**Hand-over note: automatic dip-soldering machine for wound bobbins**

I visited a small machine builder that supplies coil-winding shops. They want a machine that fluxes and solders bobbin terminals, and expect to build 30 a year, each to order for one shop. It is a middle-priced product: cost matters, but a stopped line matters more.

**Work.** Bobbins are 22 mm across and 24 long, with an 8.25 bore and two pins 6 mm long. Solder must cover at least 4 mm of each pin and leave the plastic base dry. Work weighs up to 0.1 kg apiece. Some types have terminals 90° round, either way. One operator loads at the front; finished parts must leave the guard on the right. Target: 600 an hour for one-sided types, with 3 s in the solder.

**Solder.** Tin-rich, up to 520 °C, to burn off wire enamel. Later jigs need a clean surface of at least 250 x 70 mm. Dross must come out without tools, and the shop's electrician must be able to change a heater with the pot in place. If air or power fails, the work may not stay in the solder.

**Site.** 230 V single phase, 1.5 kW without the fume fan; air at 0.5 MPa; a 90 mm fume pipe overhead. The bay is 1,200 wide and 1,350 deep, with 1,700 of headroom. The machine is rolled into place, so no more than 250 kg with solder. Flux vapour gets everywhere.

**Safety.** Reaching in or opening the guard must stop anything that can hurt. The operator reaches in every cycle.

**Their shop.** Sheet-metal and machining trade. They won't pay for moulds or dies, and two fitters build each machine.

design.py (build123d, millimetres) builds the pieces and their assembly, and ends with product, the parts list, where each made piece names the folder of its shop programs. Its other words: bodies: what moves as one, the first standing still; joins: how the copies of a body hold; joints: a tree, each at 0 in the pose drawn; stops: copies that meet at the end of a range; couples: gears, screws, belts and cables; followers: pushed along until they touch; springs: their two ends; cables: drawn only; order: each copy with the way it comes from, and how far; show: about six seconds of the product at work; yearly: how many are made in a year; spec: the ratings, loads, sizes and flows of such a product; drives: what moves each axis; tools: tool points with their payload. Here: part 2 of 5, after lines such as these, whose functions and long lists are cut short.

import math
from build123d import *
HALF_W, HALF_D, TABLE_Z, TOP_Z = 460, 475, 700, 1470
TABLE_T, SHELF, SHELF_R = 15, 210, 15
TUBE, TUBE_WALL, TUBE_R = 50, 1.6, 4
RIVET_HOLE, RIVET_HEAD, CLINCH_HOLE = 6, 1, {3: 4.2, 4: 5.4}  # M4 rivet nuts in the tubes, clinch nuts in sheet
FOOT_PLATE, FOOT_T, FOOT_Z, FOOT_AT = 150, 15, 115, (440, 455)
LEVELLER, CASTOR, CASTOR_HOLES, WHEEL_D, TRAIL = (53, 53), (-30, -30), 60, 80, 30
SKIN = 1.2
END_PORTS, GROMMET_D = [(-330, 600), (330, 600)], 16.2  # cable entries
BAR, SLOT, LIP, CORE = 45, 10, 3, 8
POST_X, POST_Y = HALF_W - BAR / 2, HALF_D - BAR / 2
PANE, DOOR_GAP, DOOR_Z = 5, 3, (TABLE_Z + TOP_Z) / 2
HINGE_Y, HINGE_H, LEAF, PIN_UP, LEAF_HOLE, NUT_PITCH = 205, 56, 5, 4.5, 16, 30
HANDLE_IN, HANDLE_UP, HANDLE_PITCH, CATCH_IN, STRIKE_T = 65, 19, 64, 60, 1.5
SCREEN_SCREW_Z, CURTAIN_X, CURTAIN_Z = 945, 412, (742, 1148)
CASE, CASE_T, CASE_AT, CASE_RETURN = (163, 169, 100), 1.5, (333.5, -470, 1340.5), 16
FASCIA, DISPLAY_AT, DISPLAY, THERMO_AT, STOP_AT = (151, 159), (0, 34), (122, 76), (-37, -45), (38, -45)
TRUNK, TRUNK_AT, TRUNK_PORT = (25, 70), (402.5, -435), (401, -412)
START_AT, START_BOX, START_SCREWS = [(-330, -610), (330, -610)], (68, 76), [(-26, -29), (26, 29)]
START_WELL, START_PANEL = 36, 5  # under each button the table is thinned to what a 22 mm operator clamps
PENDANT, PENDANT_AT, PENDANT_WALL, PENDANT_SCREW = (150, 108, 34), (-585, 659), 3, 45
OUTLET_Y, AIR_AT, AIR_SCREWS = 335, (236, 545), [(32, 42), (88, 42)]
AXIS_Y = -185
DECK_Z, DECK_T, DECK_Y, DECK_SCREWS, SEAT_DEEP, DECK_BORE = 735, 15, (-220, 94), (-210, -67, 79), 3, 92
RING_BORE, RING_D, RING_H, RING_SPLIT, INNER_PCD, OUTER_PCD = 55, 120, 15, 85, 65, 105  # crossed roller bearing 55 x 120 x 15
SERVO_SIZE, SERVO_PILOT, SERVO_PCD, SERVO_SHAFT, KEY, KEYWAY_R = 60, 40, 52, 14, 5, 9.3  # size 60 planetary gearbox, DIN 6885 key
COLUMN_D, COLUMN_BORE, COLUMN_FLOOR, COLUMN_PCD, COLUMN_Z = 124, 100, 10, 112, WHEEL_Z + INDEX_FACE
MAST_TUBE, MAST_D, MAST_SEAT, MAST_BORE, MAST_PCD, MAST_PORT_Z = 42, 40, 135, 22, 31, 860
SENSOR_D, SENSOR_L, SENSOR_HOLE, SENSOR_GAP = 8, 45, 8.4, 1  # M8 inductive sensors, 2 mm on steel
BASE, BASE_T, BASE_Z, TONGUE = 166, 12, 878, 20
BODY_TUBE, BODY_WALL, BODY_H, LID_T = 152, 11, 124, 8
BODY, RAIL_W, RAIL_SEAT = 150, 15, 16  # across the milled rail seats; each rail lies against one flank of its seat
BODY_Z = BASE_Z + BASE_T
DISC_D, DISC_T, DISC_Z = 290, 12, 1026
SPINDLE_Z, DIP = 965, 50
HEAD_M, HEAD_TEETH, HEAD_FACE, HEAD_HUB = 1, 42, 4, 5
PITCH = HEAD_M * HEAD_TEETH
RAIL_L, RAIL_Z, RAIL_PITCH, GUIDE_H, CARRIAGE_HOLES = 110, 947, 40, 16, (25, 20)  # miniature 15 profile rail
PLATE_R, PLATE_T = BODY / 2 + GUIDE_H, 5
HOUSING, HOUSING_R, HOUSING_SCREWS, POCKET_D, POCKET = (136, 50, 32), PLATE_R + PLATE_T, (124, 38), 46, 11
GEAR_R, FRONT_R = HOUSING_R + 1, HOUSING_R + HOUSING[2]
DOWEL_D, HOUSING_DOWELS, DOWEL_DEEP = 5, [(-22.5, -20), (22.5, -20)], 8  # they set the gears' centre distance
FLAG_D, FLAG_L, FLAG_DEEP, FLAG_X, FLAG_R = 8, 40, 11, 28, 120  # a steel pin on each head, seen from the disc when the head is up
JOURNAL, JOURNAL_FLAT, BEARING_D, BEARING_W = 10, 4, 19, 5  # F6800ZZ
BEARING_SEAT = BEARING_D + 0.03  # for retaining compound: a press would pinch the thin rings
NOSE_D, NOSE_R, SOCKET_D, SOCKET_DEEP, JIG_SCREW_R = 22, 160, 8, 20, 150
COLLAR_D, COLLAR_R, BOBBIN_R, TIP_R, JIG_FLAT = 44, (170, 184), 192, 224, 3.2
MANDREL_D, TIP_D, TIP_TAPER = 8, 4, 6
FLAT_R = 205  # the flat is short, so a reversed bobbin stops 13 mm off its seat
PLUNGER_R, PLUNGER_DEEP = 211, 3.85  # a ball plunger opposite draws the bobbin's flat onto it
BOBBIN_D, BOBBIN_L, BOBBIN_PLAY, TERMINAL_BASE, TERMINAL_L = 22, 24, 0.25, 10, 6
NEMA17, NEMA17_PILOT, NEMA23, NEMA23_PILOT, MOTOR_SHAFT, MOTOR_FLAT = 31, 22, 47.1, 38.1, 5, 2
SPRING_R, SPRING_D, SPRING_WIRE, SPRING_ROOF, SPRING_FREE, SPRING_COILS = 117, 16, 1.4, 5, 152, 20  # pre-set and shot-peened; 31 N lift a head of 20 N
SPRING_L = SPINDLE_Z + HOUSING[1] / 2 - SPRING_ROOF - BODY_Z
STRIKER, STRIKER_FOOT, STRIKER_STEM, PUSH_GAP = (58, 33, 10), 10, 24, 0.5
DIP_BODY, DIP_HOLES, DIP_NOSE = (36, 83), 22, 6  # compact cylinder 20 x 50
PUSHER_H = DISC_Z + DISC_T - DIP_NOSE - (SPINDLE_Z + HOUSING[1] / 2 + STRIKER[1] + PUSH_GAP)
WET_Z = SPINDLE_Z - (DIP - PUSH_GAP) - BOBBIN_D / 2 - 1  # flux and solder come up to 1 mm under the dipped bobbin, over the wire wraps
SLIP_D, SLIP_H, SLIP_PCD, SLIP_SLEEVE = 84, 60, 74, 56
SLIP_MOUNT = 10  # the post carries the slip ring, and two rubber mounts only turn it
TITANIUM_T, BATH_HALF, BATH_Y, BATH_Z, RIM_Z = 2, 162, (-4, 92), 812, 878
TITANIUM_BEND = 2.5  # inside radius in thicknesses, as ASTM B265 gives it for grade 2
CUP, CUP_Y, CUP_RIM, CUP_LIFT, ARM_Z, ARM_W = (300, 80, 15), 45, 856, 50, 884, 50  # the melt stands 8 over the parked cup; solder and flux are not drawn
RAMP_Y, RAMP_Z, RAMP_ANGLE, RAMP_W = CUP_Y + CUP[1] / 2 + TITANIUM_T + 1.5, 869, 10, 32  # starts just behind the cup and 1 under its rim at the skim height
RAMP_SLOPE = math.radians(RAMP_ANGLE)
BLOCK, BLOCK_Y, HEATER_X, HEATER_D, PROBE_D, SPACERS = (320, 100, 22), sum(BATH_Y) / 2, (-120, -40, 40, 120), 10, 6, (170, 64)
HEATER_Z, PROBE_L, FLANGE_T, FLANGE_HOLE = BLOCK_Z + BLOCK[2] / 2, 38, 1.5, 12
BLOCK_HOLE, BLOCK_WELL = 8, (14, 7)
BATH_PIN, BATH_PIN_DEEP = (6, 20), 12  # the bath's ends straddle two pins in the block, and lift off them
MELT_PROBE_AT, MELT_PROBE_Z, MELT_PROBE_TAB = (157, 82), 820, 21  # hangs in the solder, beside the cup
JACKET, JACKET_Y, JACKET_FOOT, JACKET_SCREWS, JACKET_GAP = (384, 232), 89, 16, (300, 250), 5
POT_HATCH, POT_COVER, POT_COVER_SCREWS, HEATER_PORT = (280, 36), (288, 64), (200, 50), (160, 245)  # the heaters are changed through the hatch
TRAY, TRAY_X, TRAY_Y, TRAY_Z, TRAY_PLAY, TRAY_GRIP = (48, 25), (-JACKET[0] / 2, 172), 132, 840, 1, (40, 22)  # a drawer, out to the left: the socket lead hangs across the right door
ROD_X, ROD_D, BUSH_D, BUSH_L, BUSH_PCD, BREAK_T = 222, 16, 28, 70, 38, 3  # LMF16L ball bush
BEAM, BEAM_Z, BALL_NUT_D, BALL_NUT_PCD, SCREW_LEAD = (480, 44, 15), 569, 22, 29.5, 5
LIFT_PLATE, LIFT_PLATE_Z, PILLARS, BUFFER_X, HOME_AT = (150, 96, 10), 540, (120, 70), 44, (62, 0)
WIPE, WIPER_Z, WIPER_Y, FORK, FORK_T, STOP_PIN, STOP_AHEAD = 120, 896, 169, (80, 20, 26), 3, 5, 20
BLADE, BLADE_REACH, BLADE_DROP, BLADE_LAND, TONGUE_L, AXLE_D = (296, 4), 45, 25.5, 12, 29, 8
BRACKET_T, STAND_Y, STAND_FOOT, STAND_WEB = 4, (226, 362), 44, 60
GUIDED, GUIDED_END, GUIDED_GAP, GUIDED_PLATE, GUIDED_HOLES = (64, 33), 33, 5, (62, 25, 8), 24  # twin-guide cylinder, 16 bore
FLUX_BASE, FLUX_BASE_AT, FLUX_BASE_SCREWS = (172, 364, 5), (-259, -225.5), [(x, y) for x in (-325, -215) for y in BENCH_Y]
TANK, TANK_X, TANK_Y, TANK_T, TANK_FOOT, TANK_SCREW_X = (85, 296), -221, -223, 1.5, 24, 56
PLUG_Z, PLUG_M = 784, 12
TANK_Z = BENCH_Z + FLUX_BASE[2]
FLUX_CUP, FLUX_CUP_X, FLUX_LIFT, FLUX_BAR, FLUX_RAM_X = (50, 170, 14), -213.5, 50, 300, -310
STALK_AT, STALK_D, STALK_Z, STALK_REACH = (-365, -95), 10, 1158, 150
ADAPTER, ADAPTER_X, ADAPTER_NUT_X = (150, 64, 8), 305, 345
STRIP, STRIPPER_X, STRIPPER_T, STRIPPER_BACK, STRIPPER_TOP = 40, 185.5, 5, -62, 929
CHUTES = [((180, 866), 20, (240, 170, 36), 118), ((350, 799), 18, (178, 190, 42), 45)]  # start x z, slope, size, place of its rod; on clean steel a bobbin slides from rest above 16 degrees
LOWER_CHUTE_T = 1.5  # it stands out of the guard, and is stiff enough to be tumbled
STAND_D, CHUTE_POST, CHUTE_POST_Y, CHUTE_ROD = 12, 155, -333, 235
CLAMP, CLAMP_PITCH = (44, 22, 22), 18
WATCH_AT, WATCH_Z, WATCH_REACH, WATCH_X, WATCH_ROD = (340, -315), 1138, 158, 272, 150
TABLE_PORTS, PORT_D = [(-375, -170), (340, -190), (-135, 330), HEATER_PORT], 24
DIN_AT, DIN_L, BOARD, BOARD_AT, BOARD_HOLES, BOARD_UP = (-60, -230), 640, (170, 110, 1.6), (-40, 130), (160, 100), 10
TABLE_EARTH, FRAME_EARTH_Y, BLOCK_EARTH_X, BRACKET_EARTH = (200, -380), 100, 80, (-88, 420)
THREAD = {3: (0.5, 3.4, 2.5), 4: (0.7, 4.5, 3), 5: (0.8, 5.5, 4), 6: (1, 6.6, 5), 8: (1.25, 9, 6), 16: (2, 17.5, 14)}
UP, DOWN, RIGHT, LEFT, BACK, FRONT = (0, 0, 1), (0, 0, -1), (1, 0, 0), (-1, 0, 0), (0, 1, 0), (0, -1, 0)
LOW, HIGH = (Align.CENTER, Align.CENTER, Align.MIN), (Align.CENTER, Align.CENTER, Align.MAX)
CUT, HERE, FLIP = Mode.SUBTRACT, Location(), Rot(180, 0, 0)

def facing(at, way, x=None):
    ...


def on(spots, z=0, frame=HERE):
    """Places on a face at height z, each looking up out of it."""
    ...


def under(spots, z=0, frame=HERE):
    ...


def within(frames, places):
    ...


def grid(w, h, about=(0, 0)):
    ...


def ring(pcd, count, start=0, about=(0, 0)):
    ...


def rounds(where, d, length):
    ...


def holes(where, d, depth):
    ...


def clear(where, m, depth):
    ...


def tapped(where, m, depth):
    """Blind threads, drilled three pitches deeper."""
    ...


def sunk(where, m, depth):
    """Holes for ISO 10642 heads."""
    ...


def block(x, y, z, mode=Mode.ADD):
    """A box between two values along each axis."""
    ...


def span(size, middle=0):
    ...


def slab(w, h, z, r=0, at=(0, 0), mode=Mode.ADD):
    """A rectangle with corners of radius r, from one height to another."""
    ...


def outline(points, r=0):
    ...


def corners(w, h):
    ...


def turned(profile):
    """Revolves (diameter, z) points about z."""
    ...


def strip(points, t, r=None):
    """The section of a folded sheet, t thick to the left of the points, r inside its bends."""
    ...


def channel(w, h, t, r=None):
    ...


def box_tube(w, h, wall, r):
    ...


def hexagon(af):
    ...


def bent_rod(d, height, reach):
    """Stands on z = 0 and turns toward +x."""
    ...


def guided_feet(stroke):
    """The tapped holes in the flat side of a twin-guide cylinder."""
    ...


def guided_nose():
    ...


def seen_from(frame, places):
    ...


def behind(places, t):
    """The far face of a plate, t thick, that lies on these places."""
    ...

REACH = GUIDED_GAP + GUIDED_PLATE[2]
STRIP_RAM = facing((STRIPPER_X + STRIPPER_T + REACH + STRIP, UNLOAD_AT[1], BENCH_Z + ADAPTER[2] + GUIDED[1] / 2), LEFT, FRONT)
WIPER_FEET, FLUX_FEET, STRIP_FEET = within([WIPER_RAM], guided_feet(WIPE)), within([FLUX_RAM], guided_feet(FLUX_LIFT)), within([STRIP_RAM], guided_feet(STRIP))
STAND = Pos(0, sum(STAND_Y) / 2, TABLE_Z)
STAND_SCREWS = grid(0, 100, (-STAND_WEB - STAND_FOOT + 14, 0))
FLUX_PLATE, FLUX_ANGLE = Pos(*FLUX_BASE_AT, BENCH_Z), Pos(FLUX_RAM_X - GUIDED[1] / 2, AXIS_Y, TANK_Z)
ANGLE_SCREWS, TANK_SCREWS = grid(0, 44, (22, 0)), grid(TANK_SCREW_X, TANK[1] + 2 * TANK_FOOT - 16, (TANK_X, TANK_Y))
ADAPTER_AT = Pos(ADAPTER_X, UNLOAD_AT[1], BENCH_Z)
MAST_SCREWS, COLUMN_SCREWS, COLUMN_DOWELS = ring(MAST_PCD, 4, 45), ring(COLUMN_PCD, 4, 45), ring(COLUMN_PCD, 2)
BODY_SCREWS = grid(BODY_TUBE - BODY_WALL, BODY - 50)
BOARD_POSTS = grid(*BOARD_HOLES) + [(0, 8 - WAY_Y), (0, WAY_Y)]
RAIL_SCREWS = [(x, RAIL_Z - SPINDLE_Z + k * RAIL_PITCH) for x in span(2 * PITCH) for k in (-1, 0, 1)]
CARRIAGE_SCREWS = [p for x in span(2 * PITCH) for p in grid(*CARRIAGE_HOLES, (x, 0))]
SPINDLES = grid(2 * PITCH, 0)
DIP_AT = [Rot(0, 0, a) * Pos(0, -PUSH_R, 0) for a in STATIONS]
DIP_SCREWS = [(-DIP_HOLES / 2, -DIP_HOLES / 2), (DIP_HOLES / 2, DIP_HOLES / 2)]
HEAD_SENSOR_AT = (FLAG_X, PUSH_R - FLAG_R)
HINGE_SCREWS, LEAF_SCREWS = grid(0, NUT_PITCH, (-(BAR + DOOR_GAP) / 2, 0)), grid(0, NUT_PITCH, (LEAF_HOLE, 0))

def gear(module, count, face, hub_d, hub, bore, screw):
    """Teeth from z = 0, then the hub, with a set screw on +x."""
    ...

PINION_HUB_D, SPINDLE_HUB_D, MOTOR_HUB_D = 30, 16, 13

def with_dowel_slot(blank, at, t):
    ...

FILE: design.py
def make_turret_base_blank():
    reach = 2 * SPRING_R + TONGUE
    with BuildPart() as p:
        slab(BASE, BASE, (0, BASE_T), 2)
        slab(reach, TONGUE, (0, BASE_T), 6)  # spring seats
        slab(TONGUE, reach, (0, BASE_T), 6)
        holes(on([(0, 0)], BASE_T), SLIP_SLEEVE + 4, BASE_T)
        holes(on(ring(2 * SPRING_R, 4), BASE_T), 8, BASE_T)
        clear(on(COLUMN_SCREWS, BASE_T), 6, BASE_T)
        holes(on(COLUMN_DOWELS[:1], BASE_T), DOWEL_D, BASE_T)
        clear(on(BODY_SCREWS, BASE_T), 5, BASE_T)
        clear(on(ring(SLIP_PCD, 2, 90), BASE_T), 4, BASE_T)
    return p.part


def make_turret_base():
    return with_dowel_slot(make_turret_base_blank(), COLUMN_DOWELS[1], BASE_T)


FACES = [Rot(0, 0, -90 * k) * facing((0, 0, 0), FRONT) for k in range(4)]  # front, left, rear, right
MOTOR_WINDOW, WINDOW_R = (48, 26), 7  # width and top; open below
RAIL_SEATS = [(x - RAIL_W / 2, x - RAIL_W / 2 + RAIL_SEAT) for x, _ in SPINDLES]


def make_turret_body():
    with BuildPart() as p:
        slab(BODY_TUBE, BODY_TUBE, (0, BODY_H))
        slab(BODY_TUBE - 2 * BODY_WALL, BODY_TUBE - 2 * BODY_WALL, (0, BODY_H), mode=CUT)
        for face in within([Pos(0, 0, SPINDLE_Z - BODY_Z)], FACES):
            extrude(face * Pos(0, MOTOR_WINDOW[1] - BODY_H / 2, BODY_TUBE / 2) * outline(corners(MOTOR_WINDOW[0], BODY_H), WINDOW_R), -BODY_WALL, mode=CUT)
            for seat in RAIL_SEATS:
                extrude(face * Pos(sum(seat) / 2, 0, BODY / 2) * outline(corners(RAIL_SEAT, 2 * BODY_H)), BODY_WALL, mode=CUT)
            holes(on(RAIL_SCREWS, BODY_TUBE / 2, face), 3, BODY_WALL)
        tapped(on(BODY_SCREWS, BODY_H) + under(BODY_SCREWS), 5, 10)
    return p.part


def make_turret_lid():
    with BuildPart() as p:
        slab(BODY_TUBE, BODY_TUBE, (0, LID_T), 2)
        holes(on([(0, 0)], LID_T), MAST_D + 4, LID_T)
        sunk(on(BODY_SCREWS, LID_T), 5, LID_T)
    return p.part


def make_disc():
    with BuildPart() as p:
        rounds([HERE], DISC_D, DISC_T)
        holes(on([(0, 0)], DISC_T), MAST_BORE, DISC_T)
        clear(on(MAST_SCREWS, DISC_T), 5, DISC_T)
        holes(behind(DIP_AT, DISC_T), 14, DISC_T)
        holes(within(DIP_AT, on([HEAD_SENSOR_AT], DISC_T)), SENSOR_HOLE, DISC_T)
        sunk(within(DIP_AT, under(DIP_SCREWS)), 5, DISC_T)
    return p.part


def make_head_plate_blank():
    with BuildPart() as p:
        slab(*HOUSING[:2], (0, PLATE_T), 1)
        holes(on([(0, 0)], PLATE_T), NEMA17_PILOT + 0.1, PLATE_T)
        sunk(on(grid(NEMA17, NEMA17) + CARRIAGE_SCREWS, PLATE_T), 3, PLATE_T)
        holes(on(grid(*HOUSING_SCREWS), PLATE_T), 4, PLATE_T)
        holes(on(HOUSING_DOWELS[:1], PLATE_T), DOWEL_D, PLATE_T)
    return p.part


def make_head_plate():
    return with_dowel_slot(make_head_plate_blank(), HOUSING_DOWELS[1], PLATE_T)


STRIKER_SCREWS = [facing((x, HOUSING[1] / 2, STRIKER[2] / 2), BACK) for x in span(PITCH)]
GEAR_SCREW_Z = GEAR_R + HEAD_FACE + HEAD_HUB / 2 - HOUSING_R
FLAG_SEAT, GUIDE_HOLE = facing((FLAG_X, HOUSING[1] / 2, FLAG_R - HOUSING_R), BACK), 12  # the spring guide is 1 clear all round, so only the rails guide


def make_head_housing():
    w, h, d = HOUSING
    with BuildPart() as p:
        slab(w, h, (0, d))
        holes(under(SPINDLES + [(0, 0)]), POCKET_D, POCKET)
        holes(on(SPINDLES, d), BEARING_SEAT, d)
        clear(on(grid(*HOUSING_SCREWS), d), 4, d)
        holes([facing((0, -h / 2, SPRING_R - HOUSING_R), FRONT)], SPRING_D + 1, h - SPRING_ROOF)
        holes([facing((0, h / 2, SPRING_R - HOUSING_R), BACK)], GUIDE_HOLE, h)
        holes(under(HOUSING_DOWELS), DOWEL_D, DOWEL_DEEP + 1)
        holes([FLAG_SEAT], FLAG_D, FLAG_DEEP + 1)
        holes([facing((x, h / 2, GEAR_SCREW_Z), BACK) for x, _ in SPINDLES], 4.5, h / 2)  # for the key of the gears' set screws
        tapped(STRIKER_SCREWS, 4, 7)
    return p.part


def make_striker():
    w, h, t = STRIKER
    half = [(w / 2, 0), (w / 2, STRIKER_FOOT), (STRIKER_STEM / 2, STRIKER_FOOT), (STRIKER_STEM / 2, h)]
    with BuildPart() as p:
        extrude(outline(half + [(-x, y) for x, y in half[::-1]], 1.5), t)
        clear([facing((x, STRIKER_FOOT, t / 2), BACK) for x in span(PITCH)], 4, STRIKER_FOOT)
    return p.part


PUSHER_PROFILE = [(0, -PUSHER_H), (10, -PUSHER_H), (12, 1 - PUSHER_H), (12, -5.5), (4.6, -5.5), (4.6, -3.5), (6, -3.5), (6, 7.3), (4.6, 8), (0, 8)]  # M6; a lock nut sets the gap to the strikers


def make_pusher():
    with BuildPart() as p:
        turned(PUSHER_PROFILE)
    return p.part


def make_spindle_gear():
    return gear(HEAD_M, HEAD_TEETH, HEAD_FACE, SPINDLE_HUB_D, HEAD_HUB, JOURNAL, 3)


def make_motor_gear():
    return gear(HEAD_M, HEAD_TEETH, HEAD_FACE, MOTOR_HUB_D, HEAD_HUB, MOTOR_SHAFT, 3)


SPINDLE_PROFILE = [(d, r - GEAR_R) for d, r in [(0, GEAR_R), (JOURNAL - 1, GEAR_R), (JOURNAL - 0.01, GEAR_R + 0.5), (JOURNAL - 0.01, FRONT_R + 1), (12.5, FRONT_R + 1), (12.5, FRONT_R + 2), (NOSE_D, FRONT_R + 2),
                                                (NOSE_D, NOSE_R - 1), (NOSE_D - 2, NOSE_R), (0, NOSE_R)]]
SPINDLE_FLAT = span(4, HEAD_FACE + HEAD_HUB / 2)  # for the gear's set screw; it clocks the jig and holds the spindle in


def make_spindle():
    with BuildPart() as p:
        turned(SPINDLE_PROFILE)
        holes(on([(0, 0)], NOSE_R - GEAR_R), SOCKET_D, SOCKET_DEEP)  # 8 H7 jig socket
        holes([facing((0, NOSE_D / 2, JIG_SCREW_R - GEAR_R), BACK)], 4, NOSE_D / 2)
        block(span(JOURNAL), (JOURNAL_FLAT, JOURNAL), SPINDLE_FLAT, CUT)
    return p.part


JIG_PROFILE = [(d, r - NOSE_R) for d, r in [(0, NOSE_R - 17), (SOCKET_D - 1, NOSE_R - 17), (SOCKET_D - 0.03, NOSE_R - 16.5), (SOCKET_D - 0.03, NOSE_R), (24, NOSE_R), (24, COLLAR_R[0]), (COLLAR_D - 4, COLLAR_R[0]), (COLLAR_D, COLLAR_R[0] + 2),
                                            (COLLAR_D, COLLAR_R[1] - 2), (COLLAR_D - 4, COLLAR_R[1]), (12, COLLAR_R[1]), (12, BOBBIN_R), (MANDREL_D, BOBBIN_R), (MANDREL_D, TIP_R - TIP_TAPER), (TIP_D, TIP_R), (0, TIP_R)]]

JIG_FLATS = [span(8, JIG_SCREW_R - NOSE_R), (FLAT_R - NOSE_R, TIP_R - NOSE_R)]


def make_jig():
    with BuildPart() as p:
        turned(JIG_PROFILE)
        holes(on(ring(30, 5, 90), COLLAR_R[1] - NOSE_R), 5, COLLAR_R[1] - COLLAR_R[0])
        for z in JIG_FLATS:  # for the set screw, and to drive the bobbin
            block(span(SOCKET_D), (JIG_FLAT, SOCKET_D), z, CUT)
        holes([facing((0, JIG_FLAT, PLUNGER_R - NOSE_R), BACK)], 3, SOCKET_D)
    return p.part


def make_head_spring():
    with BuildPart() as p:
        rounds([HERE], SPRING_D, SPRING_L)
        holes(on([(0, 0)], SPRING_L), SPRING_D - 2 * SPRING_WIRE, SPRING_L)
    return p.part


# Solder pot, lift and wiper
def make_bath():
    """z = 0 is the floor inside; the rear wall ends under the ramp."""
    top = RAMP_Z + (BATH_Y[1] - RAMP_Y) * math.tan(RAMP_SLOPE) - TITANIUM_T / math.cos(RAMP_SLOPE)
    path = [(BATH_Y[1], top), (BATH_Y[1], BATH_Z), (BATH_Y[0], BATH_Z), (BATH_Y[0], RIM_Z)]
    with BuildPart() as p:
        extrude(Plane.YZ * strip([(y - CUP_Y, z - BATH_Z) for y, z in path], TITANIUM_T, TITANIUM_BEND * TITANIUM_T), BATH_HALF, both=True)
    return p.part


def make_dross_ramp():
    """Bridges from the cup to over the tray."""
    with BuildPart() as p:
        block(span(2 * BATH_HALF), (0, RAMP_W), (-TITANIUM_T, 0))
    return p.part


def make_bath_end():
    """With an ear beside the ramp, and a slot for the block's pin."""
    front, rear, ear = BATH_Y[0] - TITANIUM_T, BATH_Y[1] + TITANIUM_T, RAMP_Y + RAMP_W + 1
    foot, ledge = HEATER_Z - BATH_PIN[0], TRAY_Z + TRAY[1] + 2
    path = [(front, foot), (rear, foot), (rear, ledge), (ear, ledge), (ear, RIM_Z), (front, RIM_Z)]
    with BuildPart() as p:
        extrude(outline([(y - CUP_Y, z - BATH_Z) for y, z in path]), TITANIUM_T / 2, both=True)
        slab(BATH_PIN[0] + 0.3, 22, span(TITANIUM_T), 2, (BLOCK_Y - CUP_Y, foot - BATH_Z), CUT)
    return p.part


def make_solder_cup():
    with BuildPart() as p:
        extrude(Plane.YZ * channel(CUP[1] + 2 * TITANIUM_T, CUP[2] + TITANIUM_T, TITANIUM_T, TITANIUM_BEND * TITANIUM_T), CUP[0] / 2, both=True)
    return p.part


CUP_Z = CUP_RIM - CUP[2] - TITANIUM_T


def make_cup_arm():
    """Closes an end of the cup and reaches over the wall to a lift rod."""
    t, reach, rise = TITANIUM_T, ROD_X - CUP[0] / 2, ARM_Z + TITANIUM_T - CUP_Z
    with BuildPart() as p:
        extrude(Plane.XZ * strip([(reach + 14, rise), (0, rise), (0, 0)], t, TITANIUM_BEND * t), ARM_W / 2, both=True)
        block((0, t), span(CUP[1] + 2 * t), (0, CUP[2] + t))
        clear(on([(reach, 0)], rise), 6, t)
    return p.part


HEATERS = [facing((x, BLOCK[1] / 2, BLOCK[2] / 2), BACK) for x in HEATER_X]
PROBE = facing((0, BLOCK[1] / 2, BLOCK[2] / 2), BACK)
BLOCK_EARTH = facing((BLOCK_EARTH_X, BLOCK[1] / 2, BLOCK[2] / 2), BACK)
HEATER_SCREWS = [at * Pos(FLANGE_HOLE, 0, 0) for at in (*HEATERS, PROBE)]
BATH_PINS = [facing((side * BLOCK[0] / 2, 0, BLOCK[2] / 2), (side, 0, 0)) for side in (-1, 1)]


def make_heater_block():
    with BuildPart() as p:
        slab(*BLOCK[:2], (0, BLOCK[2]))
        holes(HEATERS, HEATER_D, BLOCK[1])
        holes([PROBE], PROBE_D, PROBE_L + 2)
        holes(BATH_PINS, BATH_PIN[0], BATH_PIN_DEEP + 1)
        tapped(HEATER_SCREWS + [BLOCK_EARTH], 4, 9)
        holes(on(grid(*SPACERS), BLOCK[2]), BLOCK_HOLE, BLOCK[2])
        holes(on(grid(*SPACERS), BLOCK[2]), *BLOCK_WELL)
    return p.part


JACKET_H = RIM_Z + SKIN - TABLE_Z
JACKET_BACK = facing((0, JACKET[1] / 2, HEATER_Z - TABLE_Z), BACK)
JACKET_NUTS = on(grid(*POT_COVER_SCREWS), 0, JACKET_BACK) + on([(MELT_PROBE_AT[0] + MELT_PROBE_TAB, MELT_PROBE_AT[1] - JACKET_Y)], JACKET_H)
JACKET_PORT = JACKET_BACK * Pos(HEATER_PORT[0], 0, 0)
POT_HALF, POT_FRONT = BATH_HALF + TITANIUM_T + JACKET_GAP, BATH_Y[0] - TITANIUM_T - JACKET_GAP
TRAY_WAY = span(TRAY[0] + 2 * TRAY_PLAY, TRAY_Y - JACKET_Y)


def make_jacket():
    """Bare, and clear of the bath all round, which lifts out through it."""
    (w, d), h = JACKET, JACKET_H
    opening = (POT_FRONT, TRAY_Y + TRAY[0] / 2)
    with BuildPart() as p:
        extrude(Plane.XZ * strip([(w / 2, 1), (w / 2, h), (-w / 2, h), (-w / 2, 1)], SKIN), d / 2 - 2 * SKIN, both=True)
        extrude(Plane.YZ * strip([(d / 2 + JACKET_FOOT, SKIN), (d / 2, SKIN), (d / 2, h), (-d / 2, h), (-d / 2, SKIN), (-d / 2 - JACKET_FOOT, SKIN)], SKIN), w / 2 - 2 * SKIN, both=True)
        slab(2 * POT_HALF, opening[1] - opening[0], (h - SKIN, h), 3, (0, sum(opening) / 2 - JACKET_Y), CUT)
        block((-w / 2, SKIN - w / 2), TRAY_WAY, span(TRAY[1] + 2 * TRAY_PLAY, TRAY_Z + TRAY[1] / 2 - TABLE_Z), CUT)
        extrude(JACKET_BACK * outline(corners(*POT_HATCH), 3), -SKIN, mode=CUT)
        holes([JACKET_PORT], PORT_D, SKIN)
        holes(JACKET_NUTS, CLINCH_HOLE[4], SKIN)
        clear(on(grid(*JACKET_SCREWS), SKIN), 5, SKIN)
    return p.part


def make_pot_cover():
    with BuildPart() as p:
        slab(*POT_COVER, (0, SKIN), 3)
        clear(on(grid(*POT_COVER_SCREWS), SKIN), 4, SKIN)
    return p.part


def make_dross_tray():
    with BuildPart() as p:
        extrude(Plane.YZ.offset(TRAY_X[0]) * channel(*TRAY, SKIN), TRAY_X[1] - TRAY_X[0])
    return p.part


def make_tray_end():
    with BuildPart() as p:
        slab(*TRAY, (0, SKIN))
    return p.part


def make_tray_front():
    """Closes the tray and the jacket's window, and folds out into a grip for a gloved hand."""
    (reach, drop), lap = TRAY_GRIP, 5
    top = TRAY[1] + lap + 2
    with BuildPart() as p:
        extrude(Plane.XZ * strip([(reach, top - drop), (reach, top), (0, top), (0, -lap)], SKIN), TRAY[0] / 2 + lap, both=True)
    return p.part


ROD_Z = BEAM_Z + BEAM[2]
ROD_L = ARM_Z - BREAK_T - ROD_Z


def make_lift_rod():
    with BuildPart() as p:
        rounds([HERE], ROD_D, ROD_L)
        tapped(on([(0, 0)], ROD_L) + under([(0, 0)]), 6, 14)
    return p.part


def make_lift_beam():
    with BuildPart() as p:
        slab(*BEAM[:2], (0, BEAM[2]), 5)
        holes(on([(0, 0)], BEAM[2]), BALL_NUT_D + 0.4, BEAM[2])
        clear(on(ring(BALL_NUT_PCD, 4, 45), BEAM[2]), 4, BEAM[2])
        clear(on(grid(2 * ROD_X, 0), BEAM[2]), 6, BEAM[2])
        holes(on([HOME_AT], BEAM[2]), 6, BEAM[2])
    return p.part


def make_lift_plate():
    t = LIFT_PLATE[2]
    with BuildPart() as p:
        slab(*LIFT_PLATE[:2], (0, t), 5)
        holes(on([(0, 0)], t), NEMA23_PILOT + 0.3, t)
        clear(on(grid(NEMA23, NEMA23), t), 5, t)
        clear(on(grid(*PILLARS), t), 6, t)
        holes(on(grid(2 * BUFFER_X, 0), t), 4, t)
        holes(on([HOME_AT], t), SENSOR_HOLE, t)
    return p.part


def make_wiper_stand():
    t, h = BRACKET_T, WIPER_Z - GUIDED[1] / 2 - TABLE_Z
    with BuildPart() as p:
        extrude(Plane.XZ * strip([(-STAND_WEB - STAND_FOOT, 0), (-STAND_WEB, 0), (-STAND_WEB, h - t), (GUIDED[0] / 2, h - t)], t), (STAND_Y[1] - STAND_Y[0]) / 2, both=True)
        clear(on(STAND_SCREWS, t), 6, t)
        clear(behind(seen_from(STAND, WIPER_FEET), t), 5, t)
    return p.part


BLADE_STOP = facing((FORK[0] / 2, -(BLADE[1] + STOP_PIN) / 2, FORK[2] + STOP_AHEAD), RIGHT)


def make_wiper_fork():
    """Its web lies on z = 0, its arms run along +z."""
    w, h, reach = FORK
    with BuildPart() as p:
        extrude(Plane.XZ * channel(w, reach + STOP_AHEAD + STOP_PIN + 1, FORK_T), h / 2, both=True)
        clear(on(grid(GUIDED_HOLES, 0), FORK_T), 5, FORK_T)
        holes([facing((w / 2, 0, reach), RIGHT)], 5.3, w)
        holes([BLADE_STOP], STOP_PIN, w)
    return p.part


AXLE_L = FORK[0] - 2 * FORK_T - 1


def make_blade_axle():
    with BuildPart() as p:
        Cylinder(AXLE_D / 2, AXLE_L)
        tapped(on([(0, 0)], AXLE_L / 2) + under([(0, 0)], -AXLE_L / 2), 4, 9)
    return p.part


def make_wiper_blade():
    """A tongue runs from the axle along -y, widens into a land that is notched for the fork, and turns down into the edge."""
    w, t = BLADE
    bend = TITANIUM_BEND * t
    with BuildPart() as p:
        extrude(Plane.YZ * strip([(-BLADE_REACH, -BLADE_DROP), (-BLADE_REACH, -t / 2), (-AXLE_D / 2, -t / 2)], t, bend), w / 2, both=True)
        for side in (-1, 1):
            for reach, depth in ((w, BLADE_REACH - bend - BLADE_LAND), (FORK[0] / 2 + FORK_T, TONGUE_L)):
                block(sorted((side * (AXLE_L / 2 - 8), side * reach)), (-depth, 0), span(t), CUT)
    return p.part


# Flux unit
def make_flux_base():
    t = FLUX_BASE[2]
    with BuildPart() as p:
        slab(*FLUX_BASE[:2], (0, t), 3)
        sunk(seen_from(FLUX_PLATE, on(FLUX_BASE_SCREWS, TANK_Z)), 5, t)
        holes(seen_from(FLUX_PLATE, on(TANK_SCREWS, TANK_Z)), 4, t)
        holes(seen_from(FLUX_PLATE, on(ANGLE_SCREWS, 0, FLUX_ANGLE)), 5, t)
    return p.part


TANK_PORT = facing((0, TANK[1] / 2, PLUG_Z - TANK_Z - TANK_T), BACK)


def make_tank_wall():
    """A long side and an end; two make the tank."""
    w, length = TANK
    with BuildPart() as p:
        extrude(strip([(w / 2, length / 2), (-w / 2, length / 2), (-w / 2, TANK_T - length / 2)], TANK_T), RIM_Z - TANK_Z - TANK_T, dir=UP)
        holes([TANK_PORT], PLUG_M + 0.2, TANK_T)
    return p.part


def make_tank_floor():
    with BuildPart() as p:
        slab(TANK[0], TANK[1] + 2 * TANK_FOOT, (0, TANK_T), 3)
        clear(on([(x - TANK_X, y - TANK_Y) for x, y in TANK_SCREWS], TANK_T), 4, TANK_T)
    return p.part


def make_tank_lid():
    """Its window is open to the outer edge, so it lifts off past the cup."""
    t, side, end = TANK_T, TANK[0] / 2 + 2, TANK[1] / 2 + 2
    window = FLUX_CUP_X - TANK_X + FLUX_CUP[0] / 2 + 2.5
    with BuildPart() as p:
        extrude(Plane.YZ.offset(-side) * strip([(-end, -10), (-end, 0), (end, 0), (end, -10)], t), 2 * side - 2 * t)
        extrude(Plane.XZ * strip([(0, 0), (side, 0), (side, -10)], t), end - 2 * t, both=True)
        slab(TANK[0], FLUX_CUP[1] + 10, (0, t), 2, (window - TANK[0] / 2, AXIS_Y - TANK_Y), CUT)
    return p.part


FLUX_CUP_Z = WET_Z - FLUX_LIFT - FLUX_CUP[2]


def make_flux_cup():
    """A trough whose outer wall rises and turns into a bar on the cylinder."""
    w, length, h = FLUX_CUP
    top, ram = ARM_Z + TANK_T - FLUX_CUP_Z, FLUX_RAM_X - FLUX_CUP_X
    with BuildPart() as p:
        extrude(Plane.XZ * strip([(ram - 16, top + 12), (ram - 16, top - TANK_T), (-w / 2, top - TANK_T), (-w / 2, 0), (w / 2, 0), (w / 2, h)], TANK_T), FLUX_BAR / 2, both=True)
        for y in ((-FLUX_BAR, -length / 2), (length / 2, FLUX_BAR)):
            block((ram + 24, w), y, (0, top), CUT)
        clear(on(grid(0, GUIDED_HOLES, (ram, 0)), top), 5, TANK_T)
    return p.part


def make_flux_cup_end():
    with BuildPart() as p:
        slab(FLUX_CUP[0], FLUX_CUP[2], span(TANK_T))
    return p.part


def make_flux_bracket():
    t = BRACKET_T
    with BuildPart() as p:
        extrude(Plane.XZ * strip([(-t, ARM_Z - REACH - 15 - TANK_Z), (-t, 0), (36, 0)], t), GUIDED[0] / 2, both=True)
        clear(on(ANGLE_SCREWS, t), 5, t)
        clear(behind(seen_from(FLUX_ANGLE, FLUX_FEET), t), 5, t)
    return p.part


def stand(d, top, reach):
    section, path = bent_rod(d, top - TABLE_Z, reach)
    with BuildPart() as p:
        sweep(section, path)
        tapped(under([(0, 0)]), 6, 14)
    return p.part


def make_sensor_stalk():
    return stand(STALK_D, STALK_Z, STALK_REACH)


# Unloading
def make_sensor_stand():
    return stand(STAND_D, WATCH_Z, WATCH_REACH)


def rod(length):
    with BuildPart() as p:
        rounds([HERE], STAND_D, length)
    return p.part


def make_sensor_rod():
    return rod(WATCH_ROD)


def make_chute_rod():
    return rod(CHUTE_ROD)


def make_chute_post():
    with BuildPart() as p:
        rounds([HERE], STAND_D, CHUTE_POST)
        tapped(under([(0, 0)]), 6, 14)
    return p.part


def make_cross_clamp():
    """One bore runs along z at the origin, the other along y."""
    length, w, h = CLAMP
    with BuildPart() as p:
        block(span(length, CLAMP_PITCH / 2), span(w), span(h))
        holes(on([(0, 0)], h / 2), STAND_D + 0.1, h)
        holes([facing((CLAMP_PITCH, w / 2, 0), BACK)], STAND_D + 0.1, w)
        holes([facing(((CLAMP_PITCH + side * length) / 2, 0, 0), (side, 0, 0)) for side in (-1, 1)], 5, (length - CLAMP_PITCH) / 2)
    return p.part


def chute(length, width, height, t):
    side = [(0, -30), (length, -30), (length, height), (0, height)]
    with BuildPart() as p:
        extrude(Plane.YZ * channel(width, height, t), length)
        extrude(Plane.XZ * outline(side, 14), width, both=True, mode=Mode.INTERSECT)
    return p.part


def make_upper_chute():
    return chute(*CHUTES[0][2], SKIN)


def make_lower_chute():
    return chute(*CHUTES[1][2], LOWER_CHUTE_T)


def make_ram_plate():
    t = ADAPTER[2]
    with BuildPart() as p:
        slab(*ADAPTER[:2], (0, t), 3)
        sunk(behind(seen_from(ADAPTER_AT, STRIP_FEET), t), 5, t)
        clear(on(grid(NUT_PITCH, 0, (ADAPTER_NUT_X - ADAPTER_X, 0)), t), 5, t)
    return p.part


def make_stripper():
    """A C round the chute, about the cylinder's axis, with a notch for each jig."""
    y0, z0 = STRIP_RAM.position.Y, STRIP_RAM.position.Z
    back, top, dipped = STRIPPER_BACK, STRIPPER_TOP, SPINDLE_Z - DIP
    path = [(y0 - 30, z0 - 14), (back, z0 - 14), (back, top), (AXIS_Y - 65, top), (AXIS_Y - 65, top - 34), (AXIS_Y + 65, top - 34), (AXIS_Y + 75, top - 23), (back - 28, top - 23), (back - 28, z0 + 26), (y0 - 30, z0 + 26)]
    with BuildPart() as p:
        extrude(outline([(y - y0, z - z0) for y, z in path], 4), STRIPPER_T)
        for y in span(2 * PITCH, AXIS_Y - y0):
            slab(15, 40, (0, STRIPPER_T), 7, (y, dipped - z0 + 12), CUT)
        clear(on(grid(GUIDED_HOLES, 0), STRIPPER_T), 5, STRIPPER_T)
    return p.part


def make_controller_board():
    with BuildPart() as p:
        slab(*BOARD[:2], (0, BOARD[2]))
        holes(on(BOARD_POSTS, BOARD[2]), 3.2, BOARD[2])
    return p.part


# Standard fasteners: the origin is the face that bears on the work
CAP_HEAD, BUTTON_HEAD, NUT = {3: 5.5, 4: 7, 5: 8.5, 6: 10, 8: 13}, {3: 5.7, 4: 7.6, 5: 9.5, 6: 10.5, 8: 14}, {4: (7, 3.2), 16: (24, 14.8)}


def screw(head, m, length, top, key):
    tip = min(0.12 * m, 0.6)
    with BuildPart() as p:
        turned([(0, -length), (m - 2 * tip, -length), (m, tip - length), *head, (0, top)])
        extrude(Pos(0, 0, top) * hexagon(key), -0.35 * m, mode=CUT)
    return p.part


def cap_screw(m, length):
    d = CAP_HEAD[m]
    return screw([(m, 0), (d, 0), (d, 0.9 * m), (0.9 * d, m)], m, length, m, THREAD[m][2])


def button_screw(m, length):
    d = BUTTON_HEAD[m]
    return screw([(m, 0), (d, 0), (d, 0.08 * m), (0.9 * d, 0.22 * m), (0.45 * d, 0.55 * m)], m, length, 0.55 * m, 0.6 * m)


def sunk_screw(m, length):
    return screw([(m, -0.62 * m), (2.24 * m, 0)], m, length, 0, 0.6 * m)


def set_screw(m, length):
    return screw([(m, 0)], m, length, 0, 0.5 * m)


def shoulder_screw(d, length, m, thread, head_d, head_h):
    return screw([(m, -length), (d, -length), (d, 0), (head_d, 0), (head_d, head_h)], m, length + thread, head_h, THREAD[m][2])


def hex_bolt(m, length, af, head):
    with BuildPart() as p:
        extrude(hexagon(af), head)
        rounds(under([(0, 0)]), m, length)
    return p.part


def nut(m):
    return lock_nut(NUT[m][0], m, NUT[m][1])


def revolved(*profile):
    with BuildPart() as p:
        turned(profile)
    return p.part


def lock_nut(af, m, h):
    with BuildPart() as p:
        extrude(hexagon(af), h)
        holes(on([(0, 0)], h), m, h)
    return p.part


def washer(d, bore, t):
    return revolved((bore, 0), (d, 0), (d, t), (bore, t))


def make_rivet_nut():
    """As set in the tube's wall."""
    w = -TUBE_WALL
    return revolved((4.7, RIVET_HEAD), (4.7, -3.3), (4, -3.3), (4, -7.8), (5.9, -7.8), (5.9, w - 1.2), (8.1, w - 1.2), (8.1, w), (RIVET_HOLE, w), (RIVET_HOLE, 0), (9, 0), (9, RIVET_HEAD))


def clinch_nut(m):
    d, h = {3: (6.3, 1.5), 4: (7.9, 2)}[m]
    return revolved((m, -0.9), (CLINCH_HOLE[m], -0.9), (CLINCH_HOLE[m], 0), (d, 0), (d, h), (m, h))


def grommet(t, d=GROMMET_D, bore=11):
    lip = d + 2.3
    return revolved((bore, -t - 2), (lip, -t - 2), (lip, -t), (d, -t), (d, 0), (lip, 0), (lip, 2), (bore, 2))


def pin(d, length):
    return revolved((0, 0), (d - 1, 0), (d, 0.5), (d, length - 0.5), (d - 1, length), (0, length))


def plate(w, h, z, r=0):
    with BuildPart() as p:
        slab(w, h, z, r)
    return p.part


def slot_nut(m5_holes):
    """The face of the profile is z = 0."""
    length = 14 + m5_holes[-1][0] - m5_holes[0][0]
    with BuildPart() as p:
        slab(length, 19, (-LIP - 5, -LIP))
        slab(length, SLOT - 0.4, (-LIP, -0.5))
        holes(on(m5_holes), 5, LIP + 5)
    return p.part


def spacer(af, length, m, stud):
    with BuildPart() as p:
        extrude(hexagon(af), length)
        rounds(under([(0, 0)]), m, stud)
        holes(on([(0, 0)], length), m, 2.4 * m)
    return p.part


# Bought units, modelled by their outsides
ONE, TWO = [(0, 0)], grid(NUT_PITCH, 0)


def make_leveller():
    with BuildPart() as p:
        turned([(0, 0), (56, 0), (60, 3), (60, 14), (52, 20), (26, 30), (24, 36), (16, 36), (16, 164), (14, 166), (0, 166)])
    return p.part

def make_castor_fork():
    axle = WHEEL_D / 2 + 1 - FOOT_Z
    with BuildPart() as p:
        slab(76, 76, (-3, 0), 6)
        rounds(under(ONE, -3), 52, 15)
        extrude(Plane.YZ * outline([(-22, -18), (-TRAIL - 11, axle - 10), (-TRAIL + 11, axle - 10), (24, -18)], 4), 18, both=True)
        block(span(31), span(200), (-200, -22), CUT)
        rounds([facing((-21, -TRAIL, axle), RIGHT)], 12, 42)
        clear(on(grid(CASTOR_HOLES, CASTOR_HOLES)), 6, 3)
    return p.part


def make_castor_wheel():
    return revolved((12, -14), (30, -14), (34, -10), (52, -10), (56, -14), (WHEEL_D - 8, -14), (WHEEL_D, -8), (WHEEL_D, 8), (WHEEL_D - 8, 14), (56, 14), (52, 10), (34, 10), (30, 14), (12, 14))


def hinge_leaf(x0, x1, knuckles, screws, hole):
    with BuildPart() as p:
        block((x0, x1), span(HINGE_H), (0, LEAF))
        for y0, y1 in knuckles:
            block((min(x1, 0), max(x0, 0)), (y0, y1), (0, LEAF))
            rounds([facing((0, y0, PIN_UP), BACK)], 2 * PIN_UP - 0.4, y1 - y0)
        if len(knuckles) > 1:
            rounds([facing((0, -HINGE_H / 2, PIN_UP), BACK)], 4, HINGE_H)
        else:
            holes([facing((0, HINGE_H / 2, PIN_UP), BACK)], 4.1, HINGE_H)
        holes(on(screws, LEAF), hole, LEAF)
    return p.part


def make_hinge_frame_leaf():
    return hinge_leaf(-33, -6.5, [(-HINGE_H / 2, -10), (10, HINGE_H / 2)], HINGE_SCREWS, 5.5)


def make_hinge_door_leaf():
    return hinge_leaf(6.5, 25, [(-9.9, 9.9)], LEAF_SCREWS, 5)


def make_handle():
    with BuildLine() as path:
        FilletPolyline((0, -HANDLE_PITCH / 2, 0), (0, -HANDLE_PITCH / 2, 28), (0, HANDLE_PITCH / 2, 28), (0, HANDLE_PITCH / 2, 0), radius=8)
    with BuildPart() as p:
        with BuildSketch(), Locations((0, -HANDLE_PITCH / 2)):
            Circle(3.5)
        sweep(path=path.wire())
        holes(under(grid(0, HANDLE_PITCH)), 4, 10)
    return p.part


def make_catch():
    reach = BAR / 2 - PANE - STRIKE_T
    with BuildPart() as p:
        block(span(46), (-9, reach), (0, 4))
        block(span(18), (-9, reach), (0, 17))
        clear(on(TWO, 4), 5, 4)
    return p.part


def rail_box(w, h, d, r):
    """A case that is screwed to a slot through two wells."""
    with BuildPart() as p:
        slab(w, h, (0, d), r)
        fillet(p.edges().group_by(Axis.Z)[-1], r / 2)
        holes(on(TWO, d), 10.5, d - 4)
        clear(on(TWO, d), 5, d)
    return p.part


(ENTRY_AT, SOCKET_AT), ENTRY_TAIL = grid(90, 0), 23


def make_socket_box():
    with BuildPart() as p:
        add(rail_box(170, 48, 32, 12))
        holes(on(grid(19, 0, SOCKET_AT), 32), 4.8, 20)  # CEE 7 pins, 4.8 at 19
        holes(on([ENTRY_AT], 32), 20, 12)
    return p.part


def make_cord_entry():
    with BuildPart() as p:
        turned([(0, -10), (20, -10), (20, 0), (36, 0), (36, 14), (28, 22), (0, 22)])
        rounds([facing((0, 0, 12), FRONT)], 14, ENTRY_TAIL)
    return p.part


CURTAIN_IN, CURTAIN_HALF = CURTAIN_X - POST_X, (CURTAIN_Z[1] - CURTAIN_Z[0]) / 2


def make_light_curtain():
    with BuildPart() as p:
        slab(20, 2 * CURTAIN_HALF + 24, (4, 36), at=(CURTAIN_IN, 0))
        for y in span(2 * CURTAIN_HALF):
            block((CURTAIN_IN, 14), span(22, y), (0, 24))
        holes(on(grid(0, 2 * CURTAIN_HALF), 24), 10.5, 17)
        clear(on(grid(0, 2 * CURTAIN_HALF), 24), 5, 24)
    return p.part


def panel_meter(w, h, cut_w, cut_h, deep, window):
    with BuildPart() as p:
        slab(w, h, (0, 5), 2)
        slab(cut_w, cut_h, (-deep, 0))
        slab(*window[:2], (4, 5), at=(0, window[2]), mode=CUT)
    return p.part


def make_touch_panel():
    heads = on(grid(DISPLAY[0] - 10, DISPLAY[1] - 10), 5)
    with BuildPart() as p:
        add(panel_meter(*DISPLAY, DISPLAY[0] - 10.2, DISPLAY[1] - 10.2, 28, (74, 30, 1)))
        rounds(heads, 5.5, 1.5)  # the screws of its front plate
        holes(behind(heads, 1.5), 2.3, 1.2)
    return p.part


def make_temperature_controller():
    with BuildPart() as p:
        add(panel_meter(48, 48, 44.8, 44.8, 70, (44, 34, 5)))
        with Locations((0, -18, 5)), GridLocations(10.5, 0, 4, 1):
            Box(8, 5, 0.8, align=LOW)
    return p.part


def mushroom(barrel):
    return revolved((0, -barrel), (22, -barrel), (22, 1), (29, 1), (29, 10), (22, 10), (22, 14), (40, 14), (40, 20), (34, 24), (20, 26), (0, 26))


STOP_PANEL = 2 * CASE_T


def make_stop_contacts():
    with BuildPart() as p:
        slab(32, 42, (-48, -STOP_PANEL), 2)
        holes(on(ONE, -STOP_PANEL), 22, 10 - STOP_PANEL)
    return p.part


def make_start_contacts():
    """Ring nut and contact block."""
    return revolved((22, -START_PANEL), (START_WELL - 3, -START_PANEL), (START_WELL - 3, -38), (0, -38), (0, -TABLE_T), (22, -TABLE_T))


def make_start_box_lid():
    with BuildPart() as p:
        slab(*START_BOX, (-25, 0), 5)
        holes(on(START_SCREWS), 4, 13)
        holes(on(ONE), START_WELL, 25)
    return p.part


def make_keypad():
    with BuildPart() as p:
        slab(PENDANT[0] - 12, PENDANT[1] - 18, (0, 1.5), 3)
        with Locations((22, 0, 1.5)), GridLocations(20, 24, 4, 3):
            Box(13, 14, 1, align=LOW)
        rounds(on(ring(34, 4, about=(-42, -12)) + [(-52, 28)], 1.5), 13, 1)
    return p.part


def make_pendant_key():
    with BuildPart() as p:
        slab(22, 16, (0, 5), 2)
        rounds(under(ONE), 12.2, 18)
    return p.part


def make_trunking():
    with BuildPart() as p:
        extrude(box_tube(*TRUNK, 1.5, 2), CASE_AT[2] - CASE[1] / 2 - TABLE_Z)
    return p.part


AIR_Z = 42


def make_air_unit():
    with BuildPart() as p:
        block((20, 100), (-10, 52), (0, 3))
        block((28, 40), (-10, 14), (0, AIR_Z))
        block((87, 95), (-10, 14), (0, AIR_Z))
        for x0, x1, y0, y1 in ((-88, -46, -22, 22), (-24, 24, -28, 30), (44, 86, -22, 22), (96, 140, -22, 22)):
            slab(x1 - x0, y1 - y0, span(44, AIR_Z), 4, ((x0 + x1) / 2, (y0 + y1) / 2))
        rounds([facing((-100, 0, AIR_Z), RIGHT)], 26, 250)
        rounds([facing((-128, 0, AIR_Z), RIGHT)], 20, 30)  # G1/4 coupler
        rounds([facing((-118, 0, AIR_Z), FRONT)], 16, 45)
        rounds([facing((-118, -40, AIR_Z), (0.3, -1, 0.1), (1, 0.3, 0))], 10, 105)
        clear(on(AIR_SCREWS, 3), 4, 3)
    return p.part


def knob(d, h):
    return revolved((0, 0), (d, 0), (d, 0.7 * h), (d - 5, h - 2), (d - 9, h), (0, h))


def make_ring_outer():
    with BuildPart() as p:
        turned([(RING_SPLIT + 0.2, 0), (RING_D - 1, 0), (RING_D, 0.5), (RING_D, RING_H), (RING_SPLIT + 0.2, RING_H), (RING_SPLIT + 0.2, 10.5), (RING_SPLIT + 6.2, 7.5), (RING_SPLIT + 0.2, 4.5)])
        holes(on(ring(OUTER_PCD, 8), RING_H), 9.5, 5.4)
        clear(on(ring(OUTER_PCD, 8), RING_H), 5, RING_H)
    return p.part


def make_ring_inner():
    with BuildPart() as p:
        turned([(RING_BORE, 0), (RING_SPLIT, 0), (RING_SPLIT, 4.5), (RING_SPLIT + 6, 7.5), (RING_SPLIT, 10.5), (RING_SPLIT, RING_H), (RING_BORE, RING_H)])
        holes(on(ring(INNER_PCD, 8), RING_H), 5, RING_H)
    return p.part


SERVO_OUT = COLUMN_Z - DECK_Z


def make_servo_case():
    with BuildPart() as p:
        turned([(0, -62), (SERVO_SIZE, -62), (SERVO_SIZE, 0), (SERVO_PILOT - 0.03, 0), (SERVO_PILOT - 0.03, 3), (0, 3)])
        slab(SERVO_SIZE, SERVO_SIZE, (-177, -62), 7)
        holes(on(ONE, 3), SERVO_SHAFT + 0.1, 33)
        holes(on(ring(SERVO_PCD, 4, 45)), 5, 11)
    return p.part


def make_servo_shaft():
    """Drawn from its end, like the pinion."""
    with BuildPart() as p:
        turned([(0, 0), (SERVO_SHAFT - 1, 0), (SERVO_SHAFT - 0.02, 0.5), (SERVO_SHAFT - 0.02, SERVO_OUT + 29.9), (0, SERVO_OUT + 29.9)])
        block((SERVO_SHAFT / 2 - 3, SERVO_SHAFT), span(KEY), (2, 27), CUT)
    return p.part


def make_slip_ring_housing():
    with BuildPart() as p:
        turned([(SLIP_SLEEVE + 0.2, 0), (SLIP_D, 0), (SLIP_D, SLIP_H), (SLIP_SLEEVE + 0.2, SLIP_H)])
        holes(under(ring(SLIP_PCD, 2, 90)), 4, 10)
    return p.part


def make_slip_ring_mount():
    return revolved((4, 0), (10, 0), (10, SLIP_MOUNT), (4, SLIP_MOUNT), (4, SLIP_MOUNT + 8), (0, SLIP_MOUNT + 8), (0, 5), (4, 5))


SLIP_COLLAR = SLIP_SLEEVE + 4
SLEEVE_SCREWS = [face * Pos(0, SLIP_H + 4.5, SLIP_COLLAR / 2) for face in FACES[:2]]


def make_slip_ring_sleeve():
    with BuildPart() as p:
        turned([(MAST_D + 0.05, -4), (SLIP_SLEEVE, -4), (SLIP_SLEEVE, SLIP_H + 0.1), (SLIP_COLLAR, SLIP_H + 0.1), (SLIP_COLLAR, SLIP_H + 9), (MAST_D + 0.05, SLIP_H + 9)])
        holes(SLEEVE_SCREWS, 4, 12)
    return p.part


def guide_section(play):
    side = RAIL_W / 2 + play
    half = [(side, 0), (side, 5), (side - 1.2, 6.5), (side, 8), (side, 10 + play)]
    return Plane.XZ * outline(half + [(-x, z) for x, z in half[::-1]])


def make_guide_rail():
    with BuildPart() as p:
        extrude(guide_section(0), RAIL_L / 2, both=True)
        holes(on([(0, k * RAIL_PITCH) for k in (-1, 0, 1)], 10), 6, 4.5)
        holes(on([(0, k * RAIL_PITCH) for k in (-1, 0, 1)], 10), 3.5, 10)
    return p.part


def make_guide_carriage():
    with BuildPart() as p:
        slab(32, 42, (4, GUIDE_H))
        extrude(guide_section(0.04), 30, both=True, mode=CUT)
        holes(on(grid(*CARRIAGE_HOLES), GUIDE_H), 3, 4)
    return p.part


def stepper(size, length, pilot, pitch, m, shaft):
    with BuildPart() as p:
        slab(size, size, (-length, 0), 4)
        rounds([HERE], pilot, 2)
        holes(on(ONE, 2), shaft + 0.1, 32)
        holes(on(grid(pitch, pitch)), m, 1.6 * m)
    return p.part


def make_jig_motor_shaft():
    with BuildPart() as p:
        add(pin(MOTOR_SHAFT - 0.01, 44.9))
        block((MOTOR_FLAT, MOTOR_SHAFT), span(MOTOR_SHAFT), (33, 45), CUT)
    return p.part


def make_ball_plunger():
    with BuildPart() as p:
        turned([(0, -7), (2.5, -7), (3, -6.75), (3, -0.25), (2.5, 0), (1.4, 0), (0.9, 0.22), (0, 0.35)])
        block(span(3), span(0.4), (-7, -6.5), CUT)
    return p.part


def make_bearing_outer():
    """The flange lies above z = 0."""
    w = BEARING_W
    return revolved((13.1, 1.3 - w), (16.6, 1.3 - w), (16.6, 1 - w), (BEARING_D, 1 - w), (BEARING_D, 0), (21, 0), (21, 1), (16.6, 1), (16.6, 0.7), (13.1, 0.7), (13.1, -0.5), (15.1, -1.5), (13.1, -2.5))


def make_bearing_inner():
    return revolved((JOURNAL, 1.3 - BEARING_W), (JOURNAL + 0.6, 1 - BEARING_W), (13, 1 - BEARING_W), (13, -2.5), (15, -1.5), (13, -0.5), (13, 1), (JOURNAL + 0.6, 1), (JOURNAL, 0.7))


def make_bobbin():
    """The outer flange is the terminal base: it has the pins, and the flat in its bore."""
    bore, base = MANDREL_D + BOBBIN_PLAY, (BOBBIN_L - TERMINAL_BASE, BOBBIN_L)
    with BuildPart() as p:
        turned([(bore, 0), (BOBBIN_D, 0), (BOBBIN_D, 2), (12, 2), (12, base[0]), (BOBBIN_D, base[0]), (BOBBIN_D, BOBBIN_L), (bore, BOBBIN_L)])
        block(span(6), (JIG_FLAT + 0.1, 4.5), base)
        block(span(16), (-BOBBIN_D / 2, -6), base)
        rounds([facing((x, -BOBBIN_D / 2, BOBBIN_L - 3), FRONT) for x in span(10)], 1, TERMINAL_L)
    return p.part


def make_dip_cylinder():
    size, length = DIP_BODY
    with BuildPart() as p:
        slab(size, size, (0, length), 4)
        for x in span(size):  # switch grooves
            for y in span(12):
                slab(6, 4, (0, length), at=(x, y), mode=CUT)
        rounds([facing((0, size / 2, z), BACK) for z in (12, length - 10)], 10, 20)  # flow controls
        holes(on(ONE, 22 + DIP), 20.1, 8 + DIP)
        holes(under(ONE), 10.1, 14)
        holes(under(DIP_SCREWS), 5, 10)
    return p.part


def make_dip_rod():
    return revolved((6, -DIP_NOSE), (10, -DIP_NOSE), (10, 14 + DIP), (20, 14 + DIP), (20, 22 + DIP), (0, 22 + DIP), (0, 12 - DIP_NOSE), (6, 12 - DIP_NOSE))


def guided_body(stroke):
    length = GUIDED_END + stroke
    with BuildPart() as p:
        slab(*GUIDED, (-length, 0), 2)
        holes(on(grid(46, 0)), 10.1, length)
        holes(on(ONE), 8.1, 15)
        holes(on(ONE, -15), 16.1, stroke + 8)
        holes(guided_feet(stroke), 5, 8)
    return p.part


def guided_slide(stroke):
    length = GUIDED_END + stroke
    with BuildPart() as p:
        slab(*GUIDED_PLATE[:2], (GUIDED_GAP, REACH), 2)
        rounds(on(grid(46, 0), 2 - length), 10, length + 4)
        rounds(on(ONE, 10 - length), 8, length - 4)
        rounds(on(ONE, 10 - length), 16, 8)
        holes(guided_nose(), 5, GUIDED_PLATE[2])
    return p.part


def make_ball_nut():
    with BuildPart() as p:
        turned([(12.1, -10), (37, -10), (37, 0), (BALL_NUT_D, 0), (BALL_NUT_D, 24), (12.1, 24)])
        holes(on(ring(BALL_NUT_PCD, 4, 45)), 4, 10)
    return p.part
